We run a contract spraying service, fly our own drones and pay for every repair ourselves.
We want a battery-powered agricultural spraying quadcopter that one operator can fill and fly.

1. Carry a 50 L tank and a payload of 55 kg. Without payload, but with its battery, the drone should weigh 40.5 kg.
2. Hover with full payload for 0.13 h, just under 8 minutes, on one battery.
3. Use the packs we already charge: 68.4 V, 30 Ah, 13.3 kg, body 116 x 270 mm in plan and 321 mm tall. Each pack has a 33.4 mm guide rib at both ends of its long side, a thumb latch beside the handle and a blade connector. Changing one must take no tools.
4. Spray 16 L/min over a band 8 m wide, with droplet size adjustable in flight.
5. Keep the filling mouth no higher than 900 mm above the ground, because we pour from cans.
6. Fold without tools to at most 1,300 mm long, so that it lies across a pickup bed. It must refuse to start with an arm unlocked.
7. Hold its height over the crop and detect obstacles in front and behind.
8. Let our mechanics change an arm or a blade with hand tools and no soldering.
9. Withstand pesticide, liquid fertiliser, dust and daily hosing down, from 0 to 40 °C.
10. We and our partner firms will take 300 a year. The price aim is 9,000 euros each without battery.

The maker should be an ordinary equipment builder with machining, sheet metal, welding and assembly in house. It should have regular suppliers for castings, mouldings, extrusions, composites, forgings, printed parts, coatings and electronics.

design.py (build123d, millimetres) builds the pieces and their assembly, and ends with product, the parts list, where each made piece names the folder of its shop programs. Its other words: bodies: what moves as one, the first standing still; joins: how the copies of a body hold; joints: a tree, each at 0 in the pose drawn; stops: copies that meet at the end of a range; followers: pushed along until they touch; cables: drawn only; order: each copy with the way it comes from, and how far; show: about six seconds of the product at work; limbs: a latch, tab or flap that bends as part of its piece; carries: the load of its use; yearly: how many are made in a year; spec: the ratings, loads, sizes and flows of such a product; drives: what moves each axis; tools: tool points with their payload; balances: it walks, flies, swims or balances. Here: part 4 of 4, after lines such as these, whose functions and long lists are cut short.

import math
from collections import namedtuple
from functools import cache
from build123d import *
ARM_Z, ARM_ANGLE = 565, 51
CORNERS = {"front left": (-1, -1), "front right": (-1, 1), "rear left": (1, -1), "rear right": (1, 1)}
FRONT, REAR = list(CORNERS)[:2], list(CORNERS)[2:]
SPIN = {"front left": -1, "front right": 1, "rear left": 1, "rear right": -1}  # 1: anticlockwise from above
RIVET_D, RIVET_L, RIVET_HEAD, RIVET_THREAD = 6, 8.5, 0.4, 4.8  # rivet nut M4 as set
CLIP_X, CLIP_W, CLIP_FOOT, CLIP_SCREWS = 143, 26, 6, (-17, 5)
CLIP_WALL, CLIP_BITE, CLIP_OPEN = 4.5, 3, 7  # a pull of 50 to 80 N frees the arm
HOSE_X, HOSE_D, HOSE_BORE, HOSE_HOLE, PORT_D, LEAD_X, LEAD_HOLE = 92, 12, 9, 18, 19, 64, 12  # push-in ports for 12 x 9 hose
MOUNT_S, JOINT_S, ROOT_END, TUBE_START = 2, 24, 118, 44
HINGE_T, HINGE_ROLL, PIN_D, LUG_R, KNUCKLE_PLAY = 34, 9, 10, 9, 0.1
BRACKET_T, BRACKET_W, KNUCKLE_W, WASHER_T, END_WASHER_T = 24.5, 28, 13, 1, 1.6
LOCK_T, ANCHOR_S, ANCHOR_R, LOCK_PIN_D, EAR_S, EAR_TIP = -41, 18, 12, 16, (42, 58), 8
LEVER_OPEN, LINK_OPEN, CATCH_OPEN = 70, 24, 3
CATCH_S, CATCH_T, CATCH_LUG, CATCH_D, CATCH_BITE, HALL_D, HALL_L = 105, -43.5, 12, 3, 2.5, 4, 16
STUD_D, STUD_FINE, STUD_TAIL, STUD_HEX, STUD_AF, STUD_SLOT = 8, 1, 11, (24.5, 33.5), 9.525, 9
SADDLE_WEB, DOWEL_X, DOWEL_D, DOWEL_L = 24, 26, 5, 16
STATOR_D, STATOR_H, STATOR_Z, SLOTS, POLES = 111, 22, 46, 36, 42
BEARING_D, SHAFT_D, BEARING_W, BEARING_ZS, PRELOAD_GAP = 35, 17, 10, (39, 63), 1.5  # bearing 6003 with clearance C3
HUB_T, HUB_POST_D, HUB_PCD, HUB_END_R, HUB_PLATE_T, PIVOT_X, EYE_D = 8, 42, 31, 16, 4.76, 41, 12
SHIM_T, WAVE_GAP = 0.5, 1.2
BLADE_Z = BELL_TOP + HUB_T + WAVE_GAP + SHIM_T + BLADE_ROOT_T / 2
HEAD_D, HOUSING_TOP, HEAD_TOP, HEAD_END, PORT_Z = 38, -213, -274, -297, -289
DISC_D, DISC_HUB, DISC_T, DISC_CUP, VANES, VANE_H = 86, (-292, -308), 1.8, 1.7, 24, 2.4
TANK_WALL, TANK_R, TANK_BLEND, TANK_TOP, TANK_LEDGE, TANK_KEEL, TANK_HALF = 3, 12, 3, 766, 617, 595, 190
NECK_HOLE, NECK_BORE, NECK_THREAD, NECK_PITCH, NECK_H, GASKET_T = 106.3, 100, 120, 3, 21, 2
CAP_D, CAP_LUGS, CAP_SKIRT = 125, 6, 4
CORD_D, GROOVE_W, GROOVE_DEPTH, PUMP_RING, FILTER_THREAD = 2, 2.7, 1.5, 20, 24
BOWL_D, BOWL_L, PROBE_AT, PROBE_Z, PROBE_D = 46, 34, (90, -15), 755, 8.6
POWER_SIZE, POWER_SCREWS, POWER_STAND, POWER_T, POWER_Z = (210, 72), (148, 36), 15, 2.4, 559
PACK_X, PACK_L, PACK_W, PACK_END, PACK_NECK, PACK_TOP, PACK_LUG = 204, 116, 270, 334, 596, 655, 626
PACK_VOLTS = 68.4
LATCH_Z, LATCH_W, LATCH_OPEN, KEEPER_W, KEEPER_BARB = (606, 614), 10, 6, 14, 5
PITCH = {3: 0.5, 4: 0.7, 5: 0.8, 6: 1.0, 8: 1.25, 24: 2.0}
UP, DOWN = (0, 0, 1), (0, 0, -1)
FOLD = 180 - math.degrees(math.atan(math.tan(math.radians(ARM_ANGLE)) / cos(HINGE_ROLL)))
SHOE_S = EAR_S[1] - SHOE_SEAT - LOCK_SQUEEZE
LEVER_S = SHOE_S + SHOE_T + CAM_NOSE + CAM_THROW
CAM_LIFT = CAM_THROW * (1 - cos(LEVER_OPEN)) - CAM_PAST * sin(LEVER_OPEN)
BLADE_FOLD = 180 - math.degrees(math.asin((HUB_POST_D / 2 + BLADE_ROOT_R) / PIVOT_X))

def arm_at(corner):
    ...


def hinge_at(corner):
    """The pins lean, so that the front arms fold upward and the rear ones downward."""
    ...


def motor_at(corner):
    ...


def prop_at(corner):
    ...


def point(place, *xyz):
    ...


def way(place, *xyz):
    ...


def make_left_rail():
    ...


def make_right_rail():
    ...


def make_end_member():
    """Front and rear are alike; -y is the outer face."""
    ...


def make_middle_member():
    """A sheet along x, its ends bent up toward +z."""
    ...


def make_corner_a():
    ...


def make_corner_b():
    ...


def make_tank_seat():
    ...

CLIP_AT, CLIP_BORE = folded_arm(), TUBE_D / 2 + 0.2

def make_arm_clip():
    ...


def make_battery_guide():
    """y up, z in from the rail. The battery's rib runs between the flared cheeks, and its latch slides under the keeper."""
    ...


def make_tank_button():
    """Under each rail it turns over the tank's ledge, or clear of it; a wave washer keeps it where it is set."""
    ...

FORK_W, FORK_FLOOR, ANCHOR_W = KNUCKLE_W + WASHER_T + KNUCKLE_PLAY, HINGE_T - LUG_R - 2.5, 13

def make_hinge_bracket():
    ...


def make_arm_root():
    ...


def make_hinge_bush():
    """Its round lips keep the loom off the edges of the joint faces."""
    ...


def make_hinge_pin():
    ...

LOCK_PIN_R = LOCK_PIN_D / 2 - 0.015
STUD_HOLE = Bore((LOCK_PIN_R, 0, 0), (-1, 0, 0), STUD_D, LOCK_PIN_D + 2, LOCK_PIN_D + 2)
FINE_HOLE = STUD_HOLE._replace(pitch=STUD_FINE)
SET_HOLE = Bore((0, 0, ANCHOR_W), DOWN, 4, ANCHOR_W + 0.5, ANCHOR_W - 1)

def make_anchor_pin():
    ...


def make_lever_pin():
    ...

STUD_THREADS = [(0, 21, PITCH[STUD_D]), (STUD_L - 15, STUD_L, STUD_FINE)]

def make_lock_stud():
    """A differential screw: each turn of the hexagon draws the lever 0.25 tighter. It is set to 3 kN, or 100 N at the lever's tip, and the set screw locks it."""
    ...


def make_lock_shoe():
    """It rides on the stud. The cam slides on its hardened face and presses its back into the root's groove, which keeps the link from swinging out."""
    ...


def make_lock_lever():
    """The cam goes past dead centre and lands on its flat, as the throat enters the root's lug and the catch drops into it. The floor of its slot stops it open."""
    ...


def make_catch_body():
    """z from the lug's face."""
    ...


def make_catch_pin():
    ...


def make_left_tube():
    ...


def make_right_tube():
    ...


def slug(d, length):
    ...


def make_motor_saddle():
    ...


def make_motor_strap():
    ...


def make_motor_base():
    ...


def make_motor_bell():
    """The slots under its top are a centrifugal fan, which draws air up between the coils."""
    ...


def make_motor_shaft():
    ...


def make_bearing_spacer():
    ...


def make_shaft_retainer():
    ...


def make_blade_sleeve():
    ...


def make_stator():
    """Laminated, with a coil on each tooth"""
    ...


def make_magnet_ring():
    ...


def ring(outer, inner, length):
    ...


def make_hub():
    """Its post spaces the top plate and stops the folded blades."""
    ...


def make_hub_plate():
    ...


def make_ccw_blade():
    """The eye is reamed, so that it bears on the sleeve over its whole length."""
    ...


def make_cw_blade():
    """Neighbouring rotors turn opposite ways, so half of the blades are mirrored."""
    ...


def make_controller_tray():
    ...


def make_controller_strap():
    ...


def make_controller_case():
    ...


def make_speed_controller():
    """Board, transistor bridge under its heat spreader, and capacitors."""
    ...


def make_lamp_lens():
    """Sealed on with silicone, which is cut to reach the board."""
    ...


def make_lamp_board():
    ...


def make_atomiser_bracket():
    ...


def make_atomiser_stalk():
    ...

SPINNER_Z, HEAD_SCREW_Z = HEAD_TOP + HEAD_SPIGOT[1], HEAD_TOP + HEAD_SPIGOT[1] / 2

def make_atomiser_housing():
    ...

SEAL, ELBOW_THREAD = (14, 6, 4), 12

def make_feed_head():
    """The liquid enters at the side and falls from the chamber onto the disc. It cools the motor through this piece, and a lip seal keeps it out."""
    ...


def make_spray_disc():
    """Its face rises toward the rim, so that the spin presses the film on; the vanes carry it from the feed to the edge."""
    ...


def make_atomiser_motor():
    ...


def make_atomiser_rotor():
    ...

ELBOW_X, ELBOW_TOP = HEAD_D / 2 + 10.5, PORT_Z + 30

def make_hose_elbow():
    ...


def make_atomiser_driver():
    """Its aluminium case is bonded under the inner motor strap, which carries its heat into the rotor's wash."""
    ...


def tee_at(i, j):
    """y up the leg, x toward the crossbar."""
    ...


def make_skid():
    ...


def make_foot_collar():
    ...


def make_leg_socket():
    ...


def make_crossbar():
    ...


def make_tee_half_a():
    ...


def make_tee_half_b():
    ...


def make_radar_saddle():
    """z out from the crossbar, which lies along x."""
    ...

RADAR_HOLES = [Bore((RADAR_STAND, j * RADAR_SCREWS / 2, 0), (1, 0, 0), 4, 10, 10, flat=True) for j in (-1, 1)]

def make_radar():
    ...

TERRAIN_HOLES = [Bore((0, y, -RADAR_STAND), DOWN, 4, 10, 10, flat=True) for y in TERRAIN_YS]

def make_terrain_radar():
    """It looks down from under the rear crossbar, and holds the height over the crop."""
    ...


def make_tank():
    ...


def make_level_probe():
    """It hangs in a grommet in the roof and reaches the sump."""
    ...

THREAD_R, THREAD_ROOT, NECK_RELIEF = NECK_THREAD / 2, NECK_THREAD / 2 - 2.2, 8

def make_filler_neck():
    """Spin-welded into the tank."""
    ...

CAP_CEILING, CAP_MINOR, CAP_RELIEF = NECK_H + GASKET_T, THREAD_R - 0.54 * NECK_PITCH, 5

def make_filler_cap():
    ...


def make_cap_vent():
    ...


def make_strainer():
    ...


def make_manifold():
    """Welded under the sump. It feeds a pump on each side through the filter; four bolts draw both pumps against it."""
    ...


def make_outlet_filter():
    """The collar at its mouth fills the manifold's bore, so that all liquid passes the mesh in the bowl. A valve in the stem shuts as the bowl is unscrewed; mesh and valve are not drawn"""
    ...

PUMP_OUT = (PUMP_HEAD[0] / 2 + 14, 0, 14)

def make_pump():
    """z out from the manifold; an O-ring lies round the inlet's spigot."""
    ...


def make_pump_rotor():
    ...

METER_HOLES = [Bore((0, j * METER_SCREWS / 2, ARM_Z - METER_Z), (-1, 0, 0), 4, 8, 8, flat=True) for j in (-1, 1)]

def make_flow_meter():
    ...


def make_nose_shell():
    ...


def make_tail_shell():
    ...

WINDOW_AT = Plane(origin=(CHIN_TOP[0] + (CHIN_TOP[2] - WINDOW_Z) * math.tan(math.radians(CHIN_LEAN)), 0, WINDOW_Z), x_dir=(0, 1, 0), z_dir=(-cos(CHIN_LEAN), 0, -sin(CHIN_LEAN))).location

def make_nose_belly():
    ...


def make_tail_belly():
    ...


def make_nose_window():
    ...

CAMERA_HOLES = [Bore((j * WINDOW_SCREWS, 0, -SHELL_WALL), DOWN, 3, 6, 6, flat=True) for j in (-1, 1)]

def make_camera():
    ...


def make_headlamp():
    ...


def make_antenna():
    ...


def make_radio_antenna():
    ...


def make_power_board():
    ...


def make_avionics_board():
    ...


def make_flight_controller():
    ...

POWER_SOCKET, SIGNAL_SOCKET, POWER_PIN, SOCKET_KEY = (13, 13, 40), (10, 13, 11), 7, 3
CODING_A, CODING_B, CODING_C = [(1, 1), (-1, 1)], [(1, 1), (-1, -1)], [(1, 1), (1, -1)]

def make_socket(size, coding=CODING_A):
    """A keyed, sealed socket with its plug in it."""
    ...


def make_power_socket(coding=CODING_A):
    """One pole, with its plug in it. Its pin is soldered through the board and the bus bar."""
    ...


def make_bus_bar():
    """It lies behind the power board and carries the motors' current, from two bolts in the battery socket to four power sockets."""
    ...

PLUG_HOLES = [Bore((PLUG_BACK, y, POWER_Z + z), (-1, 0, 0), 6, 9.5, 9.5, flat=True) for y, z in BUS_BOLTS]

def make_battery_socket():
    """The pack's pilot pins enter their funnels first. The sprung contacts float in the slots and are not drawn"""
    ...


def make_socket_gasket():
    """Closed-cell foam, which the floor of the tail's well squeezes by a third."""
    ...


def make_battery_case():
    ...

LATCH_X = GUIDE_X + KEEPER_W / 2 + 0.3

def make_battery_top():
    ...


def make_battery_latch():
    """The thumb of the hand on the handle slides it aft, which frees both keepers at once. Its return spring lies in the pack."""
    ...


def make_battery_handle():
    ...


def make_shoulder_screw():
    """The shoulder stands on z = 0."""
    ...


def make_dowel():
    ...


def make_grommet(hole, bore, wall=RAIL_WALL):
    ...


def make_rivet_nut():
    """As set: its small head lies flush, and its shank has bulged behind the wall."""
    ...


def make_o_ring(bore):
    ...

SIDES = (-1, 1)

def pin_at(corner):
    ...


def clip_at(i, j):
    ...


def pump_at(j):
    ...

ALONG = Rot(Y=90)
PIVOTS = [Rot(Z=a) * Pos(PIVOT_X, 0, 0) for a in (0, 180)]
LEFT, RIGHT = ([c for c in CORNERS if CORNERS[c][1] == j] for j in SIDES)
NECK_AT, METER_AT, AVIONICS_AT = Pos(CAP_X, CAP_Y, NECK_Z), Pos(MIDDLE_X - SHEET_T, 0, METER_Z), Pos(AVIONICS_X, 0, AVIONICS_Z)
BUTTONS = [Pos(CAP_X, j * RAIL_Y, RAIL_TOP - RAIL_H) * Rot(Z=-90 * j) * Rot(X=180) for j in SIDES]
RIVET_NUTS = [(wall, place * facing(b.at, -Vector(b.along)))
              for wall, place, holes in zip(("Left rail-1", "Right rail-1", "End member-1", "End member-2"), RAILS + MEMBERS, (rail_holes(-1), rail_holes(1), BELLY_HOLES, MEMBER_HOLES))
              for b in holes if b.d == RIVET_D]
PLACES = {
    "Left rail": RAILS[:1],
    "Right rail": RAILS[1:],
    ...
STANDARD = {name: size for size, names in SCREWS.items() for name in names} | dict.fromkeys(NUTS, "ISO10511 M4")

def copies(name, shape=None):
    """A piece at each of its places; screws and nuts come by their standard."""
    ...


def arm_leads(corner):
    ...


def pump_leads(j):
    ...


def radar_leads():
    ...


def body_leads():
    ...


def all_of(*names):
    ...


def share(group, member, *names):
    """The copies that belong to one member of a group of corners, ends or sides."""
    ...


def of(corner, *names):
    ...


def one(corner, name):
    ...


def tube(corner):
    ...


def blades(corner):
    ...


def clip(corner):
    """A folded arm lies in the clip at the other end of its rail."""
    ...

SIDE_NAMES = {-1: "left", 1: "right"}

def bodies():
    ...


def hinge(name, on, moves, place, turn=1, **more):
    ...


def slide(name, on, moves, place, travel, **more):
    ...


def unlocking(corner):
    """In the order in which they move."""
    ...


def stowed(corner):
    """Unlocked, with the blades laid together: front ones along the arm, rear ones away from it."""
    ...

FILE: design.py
def joints():
    found = []
    for c in CORNERS:
        front, first, squeezed = c.replace("rear", "front"), lambda n: dict(unlocking(c)[:n]), of(c, "Lock shoe", "Arm root")
        found += [hinge(f"{c} fold", "frame", f"{c} arm", hinge_at(c) * Pos(JOINT_S, HINGE_T), range=[0, FOLD], holds_by=squeezed,  # when open; the clip holds it folded
                        after=stowed(c) if c in FRONT else {**stowed(front), f"{front} fold": FOLD, **stowed(c)}),
                  hinge(f"{c} link", "frame", f"{c} link", hinge_at(c) * Pos(ANCHOR_S, LOCK_T), -1, range=[0, LINK_OPEN], after=first(3), holds_by=squeezed),
                  slide(f"{c} shoe", f"{c} link", f"{c} shoe", hinge_at(c) * Pos(SHOE_S, LOCK_T) * ALONG, CAM_LIFT, after=first(2), holds_by=squeezed),
                  hinge(f"{c} lever", f"{c} link", f"{c} lever", hinge_at(c) * Pos(LEVER_S, LOCK_T), -1, range=[0, LEVER_OPEN], after=first(1), holds_by=of(c, "Catch pin", "Lock lever")),
                  slide(f"{c} catch", f"{c} arm", f"{c} catch", hinge_at(c) * Pos(CATCH_S, CATCH_T, KNUCKLE_W), CATCH_OPEN, holds_by=of(c, "Catch pin", "Catch body")),
                  hinge(f"{c} rotor", f"{c} arm", f"{c} rotor", motor_at(c) * Pos(0, 0, STATOR_Z), SPIN[c])]
        found += [hinge(f"{c} blade {k + 1}", f"{c} rotor", f"{c} blade {k + 1}", prop_at(c) * PIVOTS[k] * Pos(0, 0, BLADE_Z), range=[-BLADE_FOLD, BLADE_FOLD],
                        holds_by=[of(c, "Blade shim")[k], blades(c)[k]]) for k in (0, 1)]
    for c, j in zip(REAR, SIDES):
        side = SIDE_NAMES[j]
        found += [hinge(f"{side} atomiser", f"{c} arm", f"{side} disc", motor_at(c) * Pos(0, 0, SPINNER_Z)), hinge(f"{side} pump", "frame", f"{side} impeller", pump_at(j) * Pos(0, 0, 50)),
                  hinge(f"{side} button", "frame", f"{side} button", BUTTONS[j > 0], holds_by=share(SIDES, j, "Button washer", "Tank button"))]
    return [*found,
            {"name": "cap", "type": "screw", "on": "frame", "moves": "cap", "at": NECK_AT.position, "axis": UP, "pitch": NECK_PITCH, "range": [0, 2160], "comes_out": True},
            {"name": "battery", "type": "slide", "on": "frame", "moves": "battery", "at": [PACK_X, 0, ARM_Z], "axis": UP, "range": [0, 330], "comes_out": True, "holds_by": "hand",
             "after": {"battery latch": LATCH_OPEN}},  # carried by hand on its way; at home it sits on the guides, latched under both keepers
            slide("battery latch", "battery", "battery latch", Pos(LATCH_X, 0, LATCH_Z[0]) * ALONG, LATCH_OPEN, holds_by=all_of("Battery latch", "Battery top"))]


def stops():
    found = []
    for c in CORNERS:
        found += [(f"{c} fold", 0, of(c, "Arm root", "Hinge bracket")), (f"{c} fold", FOLD, [tube(c), clip(c)]),
                  (f"{c} lever", 0, of(c, "Lock lever", "Lock shoe")), (f"{c} lever", LEVER_OPEN, of(c, "Lock lever", "Lock stud")),
                  (f"{c} link", 0, of(c, "Lock stud", "Arm root")), (f"{c} link", LINK_OPEN, of(c, "Lock stud", "Hinge bracket")),
                  (f"{c} shoe", 0, of(c, "Lock shoe", "Arm root")), (f"{c} shoe", CAM_LIFT, of(c, "Lock shoe", "Lock lever")),
                  *[(f"{c} catch", at, of(c, "Catch pin", "Catch body")) for at in (0, CATCH_OPEN)]]
        found += [(f"{c} blade {k + 1}", end * BLADE_FOLD, [blades(c)[k], one(c, "Hub")]) for k in (0, 1) for end in SIDES]
    found += [("battery", 0, ["Battery top-1", "Battery guide-1"]), *[("battery latch", at, all_of("Battery latch", "Battery top")) for at in (0, LATCH_OPEN)]]
    return [{"joint": joint, "at": at, "between": between} for joint, at, between in found]


def jaw(corner):
    """The jaw of a clip that springs over this corner's arm."""
    (i, j), (x, y) = CORNERS[corner], CLIP_AT
    place = clip_at(-i, j)
    return {"name": f"{corner} jaw", "of": clip(corner), "box": [[x - 30, y + 4, -CLIP_W], [x + 30, y + 30, CLIP_W]],
            "at": point(place, x - CLIP_BORE - CLIP_WALL / 2, y + 4, 0), "axis": way(place, 0, 0, 1), "range": [0, CLIP_OPEN]}


REAR_SOCKETS = ["Power socket", "Minus socket", "Atomiser socket", "Rear signal socket"]


def joins():
    found = [["Filler neck-1", "Tank-1", "weld"], ["Manifold-1", "Tank-1", "weld"], ["Cap vent-1", "Filler cap-1", "snap"], ["Cap gasket-1", "Filler cap-1", "press"], ["Flight controller-1", "Avionics board-1", "solder"],
             *[["Tank-1", seat, "rests"] for seat in all_of("Tank seat")], ["Strainer-1", "Filler neck-1", "rests"],
             *[[grommet, f"{wall}-1", "snap"] for grommet, wall in zip(all_of("Hose grommet", "Lead grommet"), ("Left rail", "Right rail", "Right rail", "Nose belly", "Tail belly", "Tail belly"))],
             ["Probe grommet-1", "Tank-1", "snap"], ["Level probe-1", "Probe grommet-1", "press"], ["Socket gasket-1", "Battery socket-1", "glue"],
             *[[antenna, "Nose belly-1", "glue"] for antenna in all_of("Radio antenna")],
             *[[nut, wall, "crimp"] for nut, (wall, _) in zip(all_of("Rivet nut"), RIVET_NUTS)],
             *[[antenna, "Nose shell-1", "glue"] for antenna in all_of("Antenna")],
             *[[socket, bar, "solder"] for bar, pole in zip(all_of("Bus bar"), ("Power socket", "Minus socket")) for socket in all_of(pole)],
             *[[socket, "Power board-1", "solder"] for socket in all_of(*REAR_SOCKETS)], *[[socket, "Avionics board-1", "solder"] for socket in all_of("Front signal socket")],
             *[[foot, share(SIDES, j, "Skid")[0], "press"] for j in SIDES for foot in share(SIDES, j, "Foot collar")]]
    for c, (i, j) in CORNERS.items():
        corner = share(SIDES, i, "Corner A" if i == j else "Corner B")[0]
        found += [[corner, f"{SIDE_NAMES[j].title()} rail-1", "glue"], [corner, *share(SIDES, i, "End member"), "glue"],
                  *[[*of(c, *names), "press"] for names in (("Bracket bush", "Hinge bracket"), ("Root bush", "Arm root"), ("Saddle dowel", "Motor saddle"))],
                  [tube(c), one(c, "Arm root"), "glue"], [one(c, "Lamp lens"), tube(c), "glue"], [one(c, "Lamp board"), tube(c), "glue"], [*of(c, "Motor shaft", "Motor bell"), "press"],
                  *[[*of(c, *names), "glue"] for names in (("Sensor magnet", "Lock lever"), ("Arm sensor", "Arm root"), ("Stator", "Motor base"), ("Magnet ring", "Motor bell"), ("Speed controller", "Controller tray"))],
                  [one(c, "Bearing outer ring"), one(c, "Motor base"), "press"], *[[ring, one(c, "Motor shaft"), "press"] for ring in of(c, "Bearing inner ring")],
                  *[[strap, tube(c), "clamp"] for strap in of(c, "Motor strap", "Motor saddle", "Controller strap", "Controller tray")]]
    for c in REAR:
        found += [[*share(REAR, c, "Atomiser driver"), of(c, "Motor strap")[1], "glue"], [*share(REAR, c, "Shaft seal", "Feed head"), "press"],
                  *[[*share(REAR, c, name, "Atomiser housing"), "glue"] for name in ("Atomiser stalk", "Atomiser motor")]]
    return found


# ---- Order of assembly
def put(names, way_in=None, travel=60, **more):
    return {"put": names, **({"from": list(way_in), "travel": travel} if way_in else {}), **more}


def driven(names, travel=None):
    """Screws and nuts come along their own axes; those that share a direction go in together."""
    ways = {}
    for copy in names:
        name, number = copy.rsplit("-", 1)
        length = 10 if name.endswith("nut") else float(STANDARD[name].split("x")[1]) + 4
        ways.setdefault((tuple(round(v, 5) for v in way(PLACES[name][int(number) - 1], 0, 0, 1)), length), []).append(copy)
    return [put(group, along, travel or length) for (along, length), group in ways.items()]


def built(name, steps, way_in, travel=60):
    return [{"group": name, "steps": steps}, put([f"@{name}"], way_in, travel)]


def end_steps(i):
    k = 1 if i < 0 else 2
    return [put([f"End member-{k}"]), put([f"Corner A-{k}"], (0, i, 0)), put([f"Corner B-{k}"], (0, -i, 0)), *driven(share(SIDES, i, "Member screw"))]


def frame_steps():
    steps = [*end_steps(-1), put(all_of("Left rail", "Right rail"), (1, 0, 0)), *built("rear end", end_steps(1), (1, 0, 0)), *driven(all_of("Rail screw", "Rivet nut")), *driven(all_of("Earth screw")),
             put(all_of("Middle member"), UP), *driven(all_of("Middle screw")), put(all_of("Flow meter"), (-1, 0, 0), 30), *driven(all_of("Meter screw")),
             put(all_of("Tank seat"), UP), *driven(all_of("Seat screw"), 32)]
    for j in SIDES:
        steps += [put(share(SIDES, j, "Battery guide"), (0, -j, 0), 30), put([one(c, "Arm clip") for c in (LEFT if j < 0 else RIGHT)], (0, j, 0), 30)]
    return [*steps, *driven(all_of("Guide screw", "Clip screw"))]


def gear_steps():
    steps = [put(all_of("Leg socket"), DOWN), *driven(all_of("Socket screw"), 60)]
    for j in SIDES:
        skid = share(SIDES, j, "Skid")
        steps += built(f"{SIDE_NAMES[j]} skid", [put(skid), *[put([foot], along=skid[0]) for foot in share(SIDES, j, "Foot collar")]], DOWN)
    steps += driven(all_of("Leg bolt", "Leg nut"))
    for i, ends in zip(SIDES, (FRONT, REAR)):
        out = way(tee_at(i, -i), 0, 0, 1)
        halves = lambda k: [one(c, "Tee half A" if CORNERS[c][1] == -i * k else "Tee half B") for c in ends]
        steps += [put(halves(-1), -out, 30), put(share(SIDES, i, "Crossbar"), out, 40), put(halves(1), out, 30), put(all_of("Radar saddle")[1 + i:3 + i], (i, 0, 0), 20), put(share(SIDES, i, "Radar"), (i, 0, 0), 30)]
    steps += driven(all_of("Tee bolt", "Bar bolt", "Tee nut", "Bar nut", "Radar screw"))
    return [*steps, put(all_of("Radar saddle")[4:], DOWN, 20), put(all_of("Terrain radar"), DOWN, 30), *driven(all_of("Terrain screw"))]


def motor_steps(c):
    lower, upper = zip(of(c, "Bearing outer ring"), of(c, "Bearing inner ring"))
    return [put(of(c, "Motor base")), put(list(lower), DOWN, 30), put(of(c, "Bearing spacer"), UP, 30), put(of(c, "Bearing spring"), UP, 20), put(list(upper), UP, 20), put(of(c, "Stator"), UP, 40),
            *built(f"{c} bell", [put(of(c, "Motor bell")), put(of(c, "Magnet ring"), DOWN, 40), put(of(c, "Motor shaft"), DOWN)], UP),
            put(of(c, "Shaft retainer"), DOWN, 20), *driven(of(c, "Retainer screw"), 24),
            *built(f"{c} saddle", [put(of(c, "Motor saddle")), put(of(c, "Saddle dowel"), UP, 20)], DOWN, 30), *driven(of(c, "Base screw"))]


def atomiser_steps(c):
    mine = lambda *names: share(REAR, c, *names)
    return [put(mine("Atomiser housing")), put(mine("Atomiser motor", "Atomiser rotor"), DOWN), *built(f"{c} feed head", [put(mine("Feed head")), put(mine("Shaft seal"), UP, 10)], DOWN),
            *driven(mine("Head screw")), put(mine("Hose elbow"), way(arm_at(c), 1, 0, 0), 20), put(mine("Spray disc"), DOWN, 30), *driven(mine("Disc nut")),
            put(mine("Atomiser stalk"), UP, 30)]


def arm_steps(c):
    out, across, pin = way(hinge_at(c), 1, 0, 0), way(hinge_at(c), 0, 1, 0), way(hinge_at(c), 0, 0, 1)
    controller = [put(of(c, "Controller tray")), put(of(c, "Speed controller"), UP, 30), put(of(c, "Controller case"), UP, 40)]
    arm = [put(of(c, "Arm root")), put(of(c, "Root bush"), -out, 35), put([tube(c)], out, 90), *driven(of(c, "Root screw")), put(of(c, "Arm sensor"), -across, 35),
           *built(f"{c} motor", motor_steps(c), UP), put(of(c, "Motor strap"), DOWN, 30), *driven(of(c, "Strap screw")),
           *built(f"{c} controller", controller, UP), put(of(c, "Controller strap"), DOWN, 30), *driven(of(c, "Controller screw")),
           put(of(c, "Lamp board"), out, 20), put(of(c, "Lamp lens"), out, 30)]
    if c in REAR:
        mine = lambda *names: share(REAR, c, *names)
        arm += [put(mine("Atomiser driver"), DOWN, 20), put(mine("Atomiser bracket"), DOWN), *driven(mine("Atomiser screw"), 90),
                *built(f"{c} atomiser", atomiser_steps(c), DOWN), *driven(mine("Stalk bolt", "Stalk nut"))]
    return [put(of(c, "Hinge bracket"), out, 30), *driven(of(c, "Bracket screw"), 35), put(of(c, "Bracket bush"), out, 35), put(of(c, "Anchor pin"), pin, 30), put(of(c, "Lock stud"), out, 30),
            *driven(of(c, "Stud set screw")), *built(f"{c} arm", arm, out, 70), put(of(c, "Hinge washer"), across, 25), put(of(c, "Hinge pin"), way(pin_at(c), 0, 0, 1)),
            put(of(c, "End washer"), way(pin_at(c), 0, 0, -1), 15), *driven(of(c, "Hinge screw")),
            put(of(c, "Lock shoe"), path=[list(out * 26), list(across * -30)]),
            {"group": f"{c} lock", "steps": [put(of(c, "Lock lever")), put(of(c, "Sensor magnet"), across, 10), put(of(c, "Lever pin"), pin, 25)]},
            put([f"@{c} lock"], path=[list(out * 12.2), list(across * -40)]), put(of(c, "Catch body", "Catch pin"), pin, 20)]


def electric_steps():
    aft, window = (1, 0, 0), way(WINDOW_AT, 0, 0, 1)
    nose = [put(all_of("Nose belly")), put(all_of("Camera", "Headlamp"), -window, 20), put(all_of("Nose window"), window, 20), *driven(all_of("Camera screw")),
            *built("avionics", [put(all_of("Avionics board")), put(all_of("Flight controller", "Front signal socket"), UP, 20)], UP, 80), *driven(all_of("Avionics screw")),
            put(all_of("Radio antenna"), UP, 60)]
    return [put(all_of("Battery socket"), UP, 30), *driven(all_of("Battery socket screw")), put(all_of("Socket gasket"), UP, 30), put(all_of("Board spacer"), aft, 20),
            *built("power", [put(all_of("Power board")), put(all_of("Bus bar"), (-1, 0, 0), 20), put(all_of(*REAR_SOCKETS), aft, 20)], aft, 30),
            *driven(all_of("Power board screw", "Bus screw")),
            *built("nose belly", nose, DOWN, 90), put(all_of("Tail belly"), DOWN, 90), *driven(all_of("Belly screw"), 32)]


def closing_steps():
    tank = [put(all_of("Tank")), put(all_of("Filler neck"), UP, 20), put(all_of("Manifold"), DOWN, 20), put(all_of("Probe grommet"), UP, 10), put(all_of("Level probe"), UP, 560),
            *built("filter", [put(all_of("Outlet filter")), put(all_of("Filter seal"), UP)], DOWN)]
    pump = lambda j: built(f"{SIDE_NAMES[j]} pump", [put(share(SIDES, j, "Pump", "Pump rotor")), put(share(SIDES, j, "Pump seal"), (0, -j, 0), 10)], (0, j, 0), 30)
    steps = [put(all_of("Hose grommet", "Lead grommet"), DOWN, 10), *built("nose shell", [put(all_of("Nose shell")), put(all_of("Antenna"), DOWN, 110)], UP, 120), put(all_of("Tail shell"), UP, 120), *driven(all_of("Post screw", "Wing screw"), 70),
             *built("tank", tank, UP, 560), *[put([copy], DOWN, 20, turn={"at": place.position, "axis": UP, "angle": 90}) for copy, place in zip(all_of("Tank button"), BUTTONS)],
             *[put(all_of(name), DOWN, 20) for name in ("Button washer", "Button screw")],
             *pump(-1), *pump(1), *driven(all_of("Pump screw")), *driven(all_of("Pump nut")), put(all_of("Strainer"), UP, 70),
             *built("cap", [put(all_of("Filler cap")), put(all_of("Cap gasket"), DOWN, 30), put(all_of("Cap vent"), UP, 20)], UP, 30)]
    for c in CORNERS:
        propeller = [put(of(c, "Hub")), *[put(names, UP, 25) for names in (of(c, "Blade sleeve"), of(c, "Wave washer"), of(c, "Blade shim"), blades(c), of(c, "Blade washer"), of(c, "Hub plate"))], *driven(of(c, "Blade bolt"))]
        steps += [*built(f"{c} propeller", propeller, UP, 30), *driven(of(c, "Hub screw"))]
    return [*steps, put(all_of("Battery case", "Battery top", "Battery handle", "Battery latch"), UP, 340)]  # the keepers' points cam the latch aside


# ---- Pieces
ALLOY, NYLON, STAINLESS = "aluminium 6061-T6", "PA6-GF30", "stainless steel 303"
ANODISED, CHARCOAL, SLATE = "#232325 anodised aluminium", "#262628 plastic", "#868ca3 plastic"
MADE = [
    (ALLOY, ANODISED, ["Left rail", "Right rail", "End member", "Corner A", "Corner B", "Hinge bracket", "Arm root", "Tank button", "Leg socket", "Crossbar", "Motor saddle", "Motor strap", "Motor base",
                       "Hub", "Hub plate", "Atomiser stalk", "Atomiser housing", "Feed head"]),
    (ALLOY, "#3c3c3e anodised aluminium", ["Motor bell", "Skid"]),
    (ALLOY, "aluminium", ["Bearing spacer"]),
    ("aluminium 7075-T6", ANODISED, ["Lock lever"]),
    ("aluminium 5052-H32", ANODISED, ["Middle member"]),
    ("aluminium A380", "#2e2e32 paint", ["Controller case"]),
    ("stainless steel 420", "stainless steel", ["Hinge pin", "Anchor pin", "Lever pin", "Lock stud", "Lock shoe"]),
    (STAINLESS, "stainless steel", ["Motor shaft", "Shaft retainer", "Blade sleeve"]),
    ("copper", "tin", ["Bus bar"]),
    (NYLON, CHARCOAL, ["Tank seat", "Arm clip", "Battery guide", "Tee half A", "Tee half B", "Radar saddle", "Controller tray", "Controller strap", "Atomiser bracket"]),
    (NYLON, "#38383a plastic", ["CCW blade", "CW blade"]),
    ("rubber EPDM", "black rubber", ["Foot collar"]),
    ("PC", "#dcdce0 plastic", ["Lamp lens"]),
    ("acetal (POM)", "#55565a plastic", ["Spray disc"]),
    ("HDPE", "#e6e6e6 plastic", ["Tank", "Filler neck"]),
    ("HDPE", CHARCOAL, ["Manifold"]),
    ("PP", "#2c2c2e plastic", ["Filler cap", "Strainer"]),
    ("ASA", SLATE, ["Nose shell", "Nose belly", "Tail shell", "Tail belly"]),
    ("acrylic", "#101012 plastic", ["Nose window"]),
    ("FR4", "green", ["Power board", "Avionics board", "Lamp board"]),
]


def bought(name, finish, grams, material=None, **more):
    return {"bought": name, "finish": finish, "grams": grams, **({"material": material} if material else {}), **more}


def thread(at, along, d, length, male=False, pitch=None):
    return {"male": male, "d": d, "pitch": pitch or PITCH[d], "from": list(at), "to": list(Vector(at) + Vector(along) * length)}


def tapped(bores):
    return [thread(b.at, b.along, b.d, b.tap, pitch=b.pitch) for b in bores if b.tap]


MOTOR_KIT = "frameless outrunner motor 111 x 22, 36 slots, 42 poles, 60 rpm/V, 68 V 3.1 kW, 9.7 kW peak"
SPINNER, PUMP = "sealed brushless motor 28 x 34, 68 V 500 W peak", "impeller pump with brushless motor, 8 L/min, 68 V 30 W"
PACK, CAMERA = "lithium battery 18S 30 Ah 68.4 V with protection board, thermistor, fuse, switch and slide latch", "camera with two LED lamps, 12 V 3 W"
CATCH = "spring-loaded index plunger M6, 3 mm pin, stainless"
GRADES = {"Bracket screw": "stainless A4-80"}
BOUGHT = {
    **{name: {"bought": f"{size} {GRADES.get(name, 'stainless')}", "finish": "blackened steel"} for name, size in STANDARD.items()},
    **dict.fromkeys(["Left tube", "Right tube"], bought("carbon fibre tube 40 x 36, cut and drilled", "#303032 plastic", 300, "carbon fibre")),
    "Rivet nut": bought("blind rivet nut M4, small countersunk head, knurled", "stainless steel", 1, "stainless steel 304", set=True, threads=[thread((0, 0, -RIVET_L), UP, 4, RIVET_THREAD)]),
    "Arm sensor": bought("Hall switch 4 x 16, 5 V, operates at 35 mT", "black plastic", 2),
    "Sensor magnet": {"bought": "MAGNET 4x2"},
    "Catch body": bought(CATCH, "blackened steel", 4, STAINLESS, threads=[thread((0, 0, 0), DOWN, 6, 8, True)]),
    "Catch pin": bought(CATCH, "blackened steel", 4, STAINLESS),
    **dict.fromkeys(["Bracket bush", "Root bush"], bought("conduit bush with round lips 30 x 24 x 20", "black plastic", 5, "PA6")),
    "Saddle dowel": bought(f"ISO2338 {DOWEL_D}x{DOWEL_L} stainless", "stainless steel", 2.5, STAINLESS),
    "Button screw": bought("shoulder screw 6 x 4, M4 x 8", "blackened steel", 4, STAINLESS, threads=[thread((0, 0, 0), DOWN, 4, 8, True)]),
    "Button washer": bought("DIN137 M6 stainless", "stainless steel", 0.3, "stainless spring steel 301"),
    "Bearing spring": bought("wave washer 28 x 34.5, free height 3, 70 N/mm", "stainless steel", 1, "stainless spring steel 301"),  # presses with 105 N; drawn as the ring that it fills
    "Hinge washer": bought("thrust washer 10 x 18 x 1", "black plastic", 0.2, "acetal (POM)"),
    "End washer": bought("washer 6.4 x 16 x 1.6", "blackened steel", 2, STAINLESS),
    "Blade washer": bought("thrust washer 12 x 28 x 0.5", "black plastic", 0.4, "acetal (POM)"),
    "Blade shim": bought("shim 12 x 28 x 0.5", "stainless steel", 2, "stainless steel 304"),
    "Wave washer": bought("wave washer 13 x 24, free height 2.5, 70 N/mm", "stainless steel", 0.8, "stainless spring steel 301"),  # presses with 90 N; drawn as the ring that it fills
    "Stator": bought(MOTOR_KIT, "copper", 900),
    "Magnet ring": bought(MOTOR_KIT, "steel", 310),
    **dict.fromkeys(["Bearing outer ring", "Bearing inner ring"], {"bought": "BEARING 6003"}),
    "Speed controller": bought("potted field-oriented speed controller board, 18S, 80 A, 200 A peak, CAN, 12 V lamp output", "#1d4d2b plastic", 150),
    "Atomiser driver": bought("brushless driver 68 V 8 A, potted in an aluminium case", "aluminium", 22),
    "Atomiser motor": bought(SPINNER, "steel", 85),
    "Atomiser rotor": bought(SPINNER, "stainless steel", 35, threads=[thread((0, 0, DISC_HUB[1] + 0.5), DOWN, 4, 6.5, True)]),
    "Shaft seal": bought("lip seal 6 x 14 x 4", "black rubber", 1, "rubber FKM"),
    "Hose elbow": bought("push-in swivel elbow M12 x 1 with thread sealant, for 12 mm hose, with check valve", CHARCOAL, 13, "acetal (POM)",
                         threads=[thread((HEAD_D / 2 - 0.2, 0, PORT_Z), (-1, 0, 0), ELBOW_THREAD, 6.8, True, 1)]),
    "Radar": bought("flat millimetre-wave radar, 12 V 4 W, CAN", CHARCOAL, 140, threads=tapped(RADAR_HOLES)),
    "Terrain radar": bought("millimetre-wave radar altimeter, 68 V 2 W, CAN", CHARCOAL, 60, threads=tapped(TERRAIN_HOLES)),
    "Level probe": bought("capacitive level probe 540 long, 5 V", "black plastic", 35, "PP"),
    "Probe grommet": bought("snap-in grommet 8.6 for a 12 mm hole", "black rubber", 0.4, "rubber FKM"),
    "Cap gasket": bought("flat gasket 116.7 x 102 x 2.3", "black rubber", 7, "rubber EPDM"),
    "Hose grommet": bought("snap-in grommet for an 18 mm hole", "black rubber", 0.5, "rubber EPDM"),
    "Lead grommet": bought("slit snap-in grommet for a 12 mm hole", "black rubber", 0.4, "rubber EPDM"),
    "Cap vent": bought("snap-in breather valve 8 mm", "black rubber", 1, "rubber EPDM"),
    "Outlet filter": bought("screw-in suction filter M24 x 2 with bowl and self-closing valve, 30 cm2 of 50 mesh", CHARCOAL, 45, "PP", threads=[thread((0, 0, 0), UP, FILTER_THREAD, 14, True)]),
    **{name: {"bought": f"ORING {bore}x{CORD_D}", "finish": "black rubber", "material": "rubber FKM"} for name, bore in (("Filter seal", FILTER_THREAD), ("Pump seal", PUMP_RING))},
    "Pump": bought(PUMP, CHARCOAL, 270),
    "Pump rotor": bought(PUMP, "steel", 60),
    "Flow meter": bought("two-channel flow meter with solenoid valves and pump drivers, 68 V 75 W, CAN", CHARCOAL, 190, threads=tapped(METER_HOLES)),
    "Board spacer": bought("spacer 4.3 x 8 x 15", "white plastic", 0.6, "PA6"),
    "Power socket": bought("sealed keyed single-pole connector, coding A, 7 mm contact, 150 A", "orange plastic", 16),
    "Minus socket": bought("sealed keyed single-pole connector, coding B, 7 mm contact, 150 A", "black plastic", 16),
    "Atomiser socket": bought("sealed eight-pole connector, coding C, 5 A a pin", "black plastic", 3),
    **dict.fromkeys(["Rear signal socket", "Front signal socket"], bought("sealed eight-pole connector, coding A, 5 A a pin", "black plastic", 3)),
    "Battery socket": bought("anti-spark blade connector with floating contacts, 500 A", CHARCOAL, 210, threads=tapped(PLUG_HOLES)),
    "Socket gasket": bought("self-adhesive closed-cell gasket 116 x 37 x 6", "black rubber", 2, "foam EPDM"),
    "Flight controller": bought("flight controller with two inertial units, barometer, RTK receiver and radio, 5 V 4 W", "#4a4c52 paint", 95),
    "Camera": bought(CAMERA, "black plastic", 50, threads=tapped(CAMERA_HOLES)),
    "Headlamp": bought(CAMERA, "#f2efdc plastic", 2),
    "Antenna": bought("helical satellite antenna", "black plastic", 14),
    "Radio antenna": bought("dipole antenna 2.4 GHz with adhesive foot", "black plastic", 6),
    "Battery case": bought(PACK, "#4a4e60 paint", 12200),
    "Battery top": bought(PACK, "#cfcfd0 plastic", 940),
    "Battery latch": bought(PACK, "#48484a plastic", 60),
    "Battery handle": bought(PACK, "#48484a plastic", 100),
}
THREADS = {
    "Filler neck": [thread((0, 0, NECK_H), DOWN, NECK_THREAD, NECK_H - NECK_RELIEF, True, NECK_PITCH)],
    "Filler cap": [thread((0, 0, CAP_SKIRT), UP, NECK_THREAD, CAP_CEILING - CAP_RELIEF - CAP_SKIRT, False, NECK_PITCH)],
    "Lock stud": [thread((0, 0, a), UP, STUD_D, b - a, True, pitch) for a, b, pitch in STUD_THREADS],
    "Anchor pin": tapped([STUD_HOLE._replace(tap=2 * LOCK_PIN_R), SET_HOLE._replace(tap=ANCHOR_W - STUD_D / 2)]),
    "Lever pin": tapped([FINE_HOLE._replace(tap=2 * LOCK_PIN_R)]),
}
PIECES = {name: {"folder": name.lower().replace(" ", "_"), "material": material, "finish": finish, **({"threads": THREADS[name]} if name in THREADS else {})}
          for material, finish, names in MADE for name in names} | BOUGHT

SPINNING = [f"{c} rotor" for c in CORNERS] + [f"{side} {what}" for side in SIDE_NAMES.values() for what in ("atomiser", "pump")]
BLADES_AFT = 156  # once their arms are folded, the rear blades are swung back beside them
STOWED = {joint: value for c in CORNERS for joint, value in stowed(c).items()}


def only(word, value=None):
    return {joint: angle if value is None else value for joint, angle in STOWED.items() if word in joint}


if __name__ == "__main__":
    assembly = Compound(children=[
        *copies("Left rail", make_left_rail()),  # Left rail
        *copies("Right rail", make_right_rail()),  # Right rail
        *copies("End member", make_end_member()),  # End member
        *copies("Middle member", make_middle_member()),  # Middle member
        *copies("Corner A", make_corner_a()),  # Corner A
        *copies("Corner B", make_corner_b()),  # Corner B
        *copies("Member screw"),  # Member screw
        *copies("Rail screw"),  # Rail screw
        *copies("Rivet nut", make_rivet_nut()),  # Rivet nut
        *copies("Middle screw"),  # Middle screw
        *copies("Tank seat", make_tank_seat()),  # Tank seat
        *copies("Seat screw"),  # Seat screw
        *copies("Arm clip", make_arm_clip()),  # Arm clip
        *copies("Clip screw"),  # Clip screw
        *copies("Battery guide", make_battery_guide()),  # Battery guide
        *copies("Hose grommet", make_grommet(HOSE_HOLE, HOSE_D + 3)),  # Hose grommet
        *copies("Lead grommet", make_grommet(LEAD_HOLE, 5)),  # Lead grommet
        *copies("Guide screw"),  # Guide screw
        *copies("Earth screw"),  # Earth screw
        *copies("Tank button", make_tank_button()),  # Tank button
        *copies("Button washer", ring(12, 6.4, 0.5)),  # Button washer
        *copies("Button screw", make_shoulder_screw()),  # Button screw
        *copies("Leg socket", make_leg_socket()),  # Leg socket
        *copies("Socket screw"),  # Socket screw
        *copies("Skid", make_skid()),  # Skid
        *copies("Foot collar", make_foot_collar()),  # Foot collar
        *copies("Leg bolt"),  # Leg bolt
        *copies("Leg nut"),  # Leg nut
        *copies("Tee half A", make_tee_half_a()),  # Tee half A
        *copies("Tee half B", make_tee_half_b()),  # Tee half B
        *copies("Tee bolt"),  # Tee bolt
        *copies("Tee nut"),  # Tee nut
        *copies("Bar bolt"),  # Bar bolt
        *copies("Bar nut"),  # Bar nut
        *copies("Crossbar", make_crossbar()),  # Crossbar
        *copies("Radar saddle", make_radar_saddle()),  # Radar saddle
        *copies("Radar", make_radar()),  # Radar
        *copies("Radar screw"),  # Radar screw
        *copies("Terrain radar", make_terrain_radar()),  # Terrain radar
        *copies("Terrain screw"),  # Terrain screw
        *copies("Hinge bracket", make_hinge_bracket()),  # Hinge bracket
        *copies("Bracket screw"),  # Bracket screw
        *copies("Bracket bush", make_hinge_bush()),  # Bracket bush
        *copies("Root bush", make_hinge_bush()),  # Root bush
        *copies("Arm sensor", slug(HALL_D, HALL_L)),  # Arm sensor
        *copies("Arm root", make_arm_root()),  # Arm root
        *copies("Sensor magnet", slug(4, 2)),  # Sensor magnet
        *copies("Catch body", make_catch_body()),  # Catch body
        *copies("Catch pin", make_catch_pin()),  # Catch pin
        *copies("Hinge pin", make_hinge_pin()),  # Hinge pin
        *copies("End washer", ring(16, 6.4, END_WASHER_T)),  # End washer
        *copies("Hinge screw"),  # Hinge screw
        *copies("Hinge washer", ring(2 * LUG_R, PIN_D + 0.2, WASHER_T)),  # Hinge washer
        *copies("Anchor pin", make_anchor_pin()),  # Anchor pin
        *copies("Stud set screw"),  # Stud set screw
        *copies("Lock stud", make_lock_stud()),  # Lock stud
        *copies("Lock shoe", make_lock_shoe()),  # Lock shoe
        *copies("Lever pin", make_lever_pin()),  # Lever pin
        *copies("Lock lever", make_lock_lever()),  # Lock lever
        *copies("Left tube", make_left_tube()),  # Left tube
        *copies("Right tube", make_right_tube()),  # Right tube
        *copies("Root screw"),  # Root screw
        *copies("Motor saddle", make_motor_saddle()),  # Motor saddle
        *copies("Saddle dowel", make_dowel()),  # Saddle dowel
        *copies("Motor strap", make_motor_strap()),  # Motor strap
        *copies("Strap screw"),  # Strap screw
        *copies("Motor base", make_motor_base()),  # Motor base
        *copies("Base screw"),  # Base screw
        *copies("Stator", make_stator()),  # Stator
        *copies("Bearing outer ring", ring(BEARING_D, 23.3, BEARING_W)),  # Bearing outer ring
        *copies("Bearing inner ring", ring(22.8, SHAFT_D, BEARING_W)),  # Bearing inner ring
        *copies("Bearing spacer", make_bearing_spacer()),  # Bearing spacer
        *copies("Bearing spring", ring(34.5, 28, PRELOAD_GAP)),  # Bearing spring
        *copies("Motor shaft", make_motor_shaft()),  # Motor shaft
        *copies("Motor bell", make_motor_bell()),  # Motor bell
        *copies("Magnet ring", make_magnet_ring()),  # Magnet ring
        *copies("Shaft retainer", make_shaft_retainer()),  # Shaft retainer
        *copies("Retainer screw"),  # Retainer screw
        *copies("Hub", make_hub()),  # Hub
        *copies("Hub plate", make_hub_plate()),  # Hub plate
        *copies("Hub screw"),  # Hub screw
        *copies("Blade sleeve", make_blade_sleeve()),  # Blade sleeve
        *copies("Blade washer", ring(28, EYE_D + 0.2, SHIM_T)),  # Blade washer
        *copies("Blade shim", ring(28, EYE_D + 0.2, SHIM_T)),  # Blade shim
        *copies("Wave washer", ring(24, 13, WAVE_GAP)),  # Wave washer
        *copies("Blade bolt"),  # Blade bolt
        *copies("CCW blade", make_ccw_blade()),  # CCW blade
        *copies("CW blade", make_cw_blade()),  # CW blade
        *copies("Controller tray", make_controller_tray()),  # Controller tray
        *copies("Controller strap", make_controller_strap()),  # Controller strap
        *copies("Controller case", make_controller_case()),  # Controller case
        *copies("Speed controller", make_speed_controller()),  # Speed controller
        *copies("Controller screw"),  # Controller screw
        *copies("Lamp board", make_lamp_board()),  # Lamp board
        *copies("Lamp lens", make_lamp_lens()),  # Lamp lens
        *copies("Atomiser bracket", make_atomiser_bracket()),  # Atomiser bracket
        *copies("Atomiser screw"),  # Atomiser screw
        *copies("Atomiser driver", make_atomiser_driver()),  # Atomiser driver
        *copies("Atomiser stalk", make_atomiser_stalk()),  # Atomiser stalk
        *copies("Stalk bolt"),  # Stalk bolt
        *copies("Stalk nut"),  # Stalk nut
        *copies("Atomiser housing", make_atomiser_housing()),  # Atomiser housing
        *copies("Atomiser motor", make_atomiser_motor()),  # Atomiser motor
        *copies("Atomiser rotor", make_atomiser_rotor()),  # Atomiser rotor
        *copies("Feed head", make_feed_head()),  # Feed head
        *copies("Head screw"),  # Head screw
        *copies("Shaft seal", ring(*SEAL)),  # Shaft seal
        *copies("Hose elbow", make_hose_elbow()),  # Hose elbow
        *copies("Spray disc", make_spray_disc()),  # Spray disc
        *copies("Disc nut"),  # Disc nut
        *copies("Tank", make_tank()),  # Tank
        *copies("Filler neck", make_filler_neck()),  # Filler neck
        *copies("Strainer", make_strainer()),  # Strainer
        *copies("Probe grommet", make_grommet(LEAD_HOLE, PROBE_D, TANK_WALL)),  # Probe grommet
        *copies("Level probe", make_level_probe()),  # Level probe
        *copies("Filler cap", make_filler_cap()),  # Filler cap
        *copies("Cap gasket", ring(2 * CAP_MINOR - 0.05, NECK_BORE + 2, GASKET_T + 0.3)),  # Cap gasket
        *copies("Cap vent", make_cap_vent()),  # Cap vent
        *copies("Manifold", make_manifold()),  # Manifold
        *copies("Outlet filter", make_outlet_filter()),  # Outlet filter
        *copies("Filter seal", make_o_ring(FILTER_THREAD)),  # Filter seal
        *copies("Pump", make_pump()),  # Pump
        *copies("Pump seal", make_o_ring(PUMP_RING)),  # Pump seal
        *copies("Pump rotor", make_pump_rotor()),  # Pump rotor
        *copies("Pump screw"),  # Pump screw
        *copies("Pump nut"),  # Pump nut
        *copies("Flow meter", make_flow_meter()),  # Flow meter
        *copies("Meter screw"),  # Meter screw
        *copies("Power board", make_power_board()),  # Power board
        *copies("Board spacer", ring(8, 4.3, POWER_STAND)),  # Board spacer
        *copies("Power board screw"),  # Power board screw
        *copies("Power socket", make_power_socket()),  # Power socket
        *copies("Minus socket", make_power_socket(CODING_B)),  # Minus socket
        *copies("Atomiser socket", make_socket(SIGNAL_SOCKET, CODING_C)),  # Atomiser socket
        *copies("Rear signal socket", make_socket(SIGNAL_SOCKET)),  # Rear signal socket
        *copies("Battery socket", make_battery_socket()),  # Battery socket
        *copies("Battery socket screw"),  # Battery socket screw
        *copies("Socket gasket", make_socket_gasket()),  # Socket gasket
        *copies("Bus bar", make_bus_bar()),  # Bus bar
        *copies("Bus screw"),  # Bus screw
        *copies("Avionics board", make_avionics_board()),  # Avionics board
        *copies("Avionics screw"),  # Avionics screw
        *copies("Flight controller", make_flight_controller()),  # Flight controller
        *copies("Front signal socket", make_socket(SIGNAL_SOCKET)),  # Front signal socket
        *copies("Nose belly", make_nose_belly()),  # Nose belly
        *copies("Tail belly", make_tail_belly()),  # Tail belly
        *copies("Belly screw"),  # Belly screw
        *copies("Nose window", make_nose_window()),  # Nose window
        *copies("Camera", make_camera()),  # Camera
        *copies("Headlamp", make_headlamp()),  # Headlamp
        *copies("Camera screw"),  # Camera screw
        *copies("Nose shell", make_nose_shell()),  # Nose shell
        *copies("Tail shell", make_tail_shell()),  # Tail shell
        *copies("Antenna", make_antenna()),  # Antenna
        *copies("Radio antenna", make_radio_antenna()),  # Radio antenna
        *copies("Post screw"),  # Post screw
        *copies("Wing screw"),  # Wing screw

        *copies("Battery case", make_battery_case()),  # Battery case
        *copies("Battery top", make_battery_top()),  # Battery top
        *copies("Battery handle", make_battery_handle()),  # Battery handle
        *copies("Battery latch", make_battery_latch()),  # Battery latch
    ])

product = {
    "name": "Crop-spraying quadcopter",
    "yearly": 300,
    "pieces": PIECES,
    "bodies": bodies(),
    "joins": joins(),
    "joints": joints(),
    "stops": stops(),
    "limbs": [jaw(c) for c in CORNERS],
    "followers": [{"joint": f"{c} jaw", "between": [clip(c), tube(c)], "toward": -1} for c in CORNERS],
    # A rotor lifts 234 N, a quarter of 95.5 kg, at 2,480 rpm and 11.3 N m, and 420 N at 3,320 rpm and 20 N m.
    # A pump gives 8 L/min against 0.6 bar, of which its line takes 0.4. At that flow a disc takes 0.12 N m at 4,600 rpm, and its peak torque at 12,000.
    "drives": [*[{"joint": f"{c} rotor", "by": of(c, "Stator", "Magnet ring"), "rated": 13, "peak": 28, "speed": 4100 * 6} for c in CORNERS],
               *[{"joint": f"{SIDE_NAMES[j]} atomiser", "by": share(SIDES, j, "Atomiser motor", "Atomiser rotor"), "rated": 0.12, "peak": 0.35, "speed": 12000 * 6} for j in SIDES],
               *[{"joint": f"{SIDE_NAMES[j]} pump", "by": share(SIDES, j, "Pump", "Pump rotor"), "rated": 0.04, "peak": 0.1, "speed": 6000 * 6} for j in SIDES]],
    "tools": [{"on": "Tank-1", "at": [-70, 0, 500], "payload_kg": 55}],
    "balances": True,
    # Pack rail: battery, 68.4 V, 200 A in a loaded hover and 480 A at full thrust; 500 A blade socket, bolted to two bus bars. The pack's switch and the radio's motor cut stop all drives.
    #   4 rotor motors, 50 A each in hover and 120 A at full thrust: a 150 A socket in each bus bar, two leads through corner, hinge and tube to the speed controller,
    #     three phase leads to the stator, 176 A at peak torque; CAN by the signal lead. Each plug passes through the bores on its lead's way.
    #   The power board takes 16 A from the bars for the rest:
    #   2 atomisers, 7 A peak: fused socket, atomiser lead, driver under the motor strap, motor lead down the stalk.
    #   2 pumps, valves, flow meter and level probe, 1.1 A: fused socket, spray lead in the right rail, drivers in the meter, a plugged lead to each pump and to the probe.
    #   Terrain radar, 0.03 A: fused socket, lead down the left rear leg.
    #   Avionics, 0.3 A: fused socket, link lead in the left rail, which also carries CAN and the rear arm sensors' line.
    # 12 V rail: converter on the avionics board, 1 A: camera with lamps and both flat radars. Each arm lamp takes 12 V from its speed controller.
    # 5 V rail: second converter, 1 A: flight controller with two satellite and two radio antennas, and four arm sensors, which block arming until each lever is shut.
    # Each plug is drawn as one with its socket, and the lacquer that keeps the spray off the boards and bars is left out
    "cables": [*[cable for c in CORNERS for cable in arm_leads(c)], *[cable for j in SIDES for cable in pump_leads(j)], *radar_leads(), *body_leads()],
    "order": [*frame_steps(), *gear_steps(), *electric_steps(), *[step for c in CORNERS for step in arm_steps(c)], *closing_steps()],
    "show": [{"move": dict.fromkeys(SPINNING, 360), "seconds": 1.2},
             {"move": dict.fromkeys(SPINNING, 1440), "seconds": 2, "steady": True},
             {"move": {joint: 1440 + angle for joint, angle in only("rotor").items()} | only("catch"), "seconds": 0.5},
             {"move": only("blade") | only("lever"), "seconds": 0.7},
             {"move": only("shoe") | only("catch", 0), "seconds": 0.1},
             {"move": only("link"), "seconds": 0.3},
             *[{"move": {f"{c} fold": FOLD}, "seconds": 0.7} for c in (*LEFT, *RIGHT)],  # one side at a time
             {"move": {f"{c} rotor": 1440 + STOWED[f"{c} rotor"] - CORNERS[c][1] * SPIN[c] * BLADES_AFT for c in REAR}, "seconds": 0.6}],
    "carries": [{"on": all_of("Tank seat"), "newtons": 540}],
    "spec": {"grams": 40500, "volts": PACK_VOLTS, "watts": 13800, "run_hours": 0.13, "size": [None, None, 810],
             "loads": [{"on": hub, "newtons": 420, "way": UP} for hub in all_of("Hub")],
             "flows": [*[{"of": "water", "bar": 0.06, "in": NECK_AT.position, "out": point(pump_at(j), PUMP_OUT[0] - 2, *PUMP_OUT[1:]), "bore": 4} for j in SIDES],
                       *[{"of": "water", "bar": 1, "in": point(motor_at(c), ELBOW_X, 0, ELBOW_TOP - 2), "out": point(motor_at(c), 8, 0, HEAD_END + 1), "bore": 4} for c in REAR]]},
}
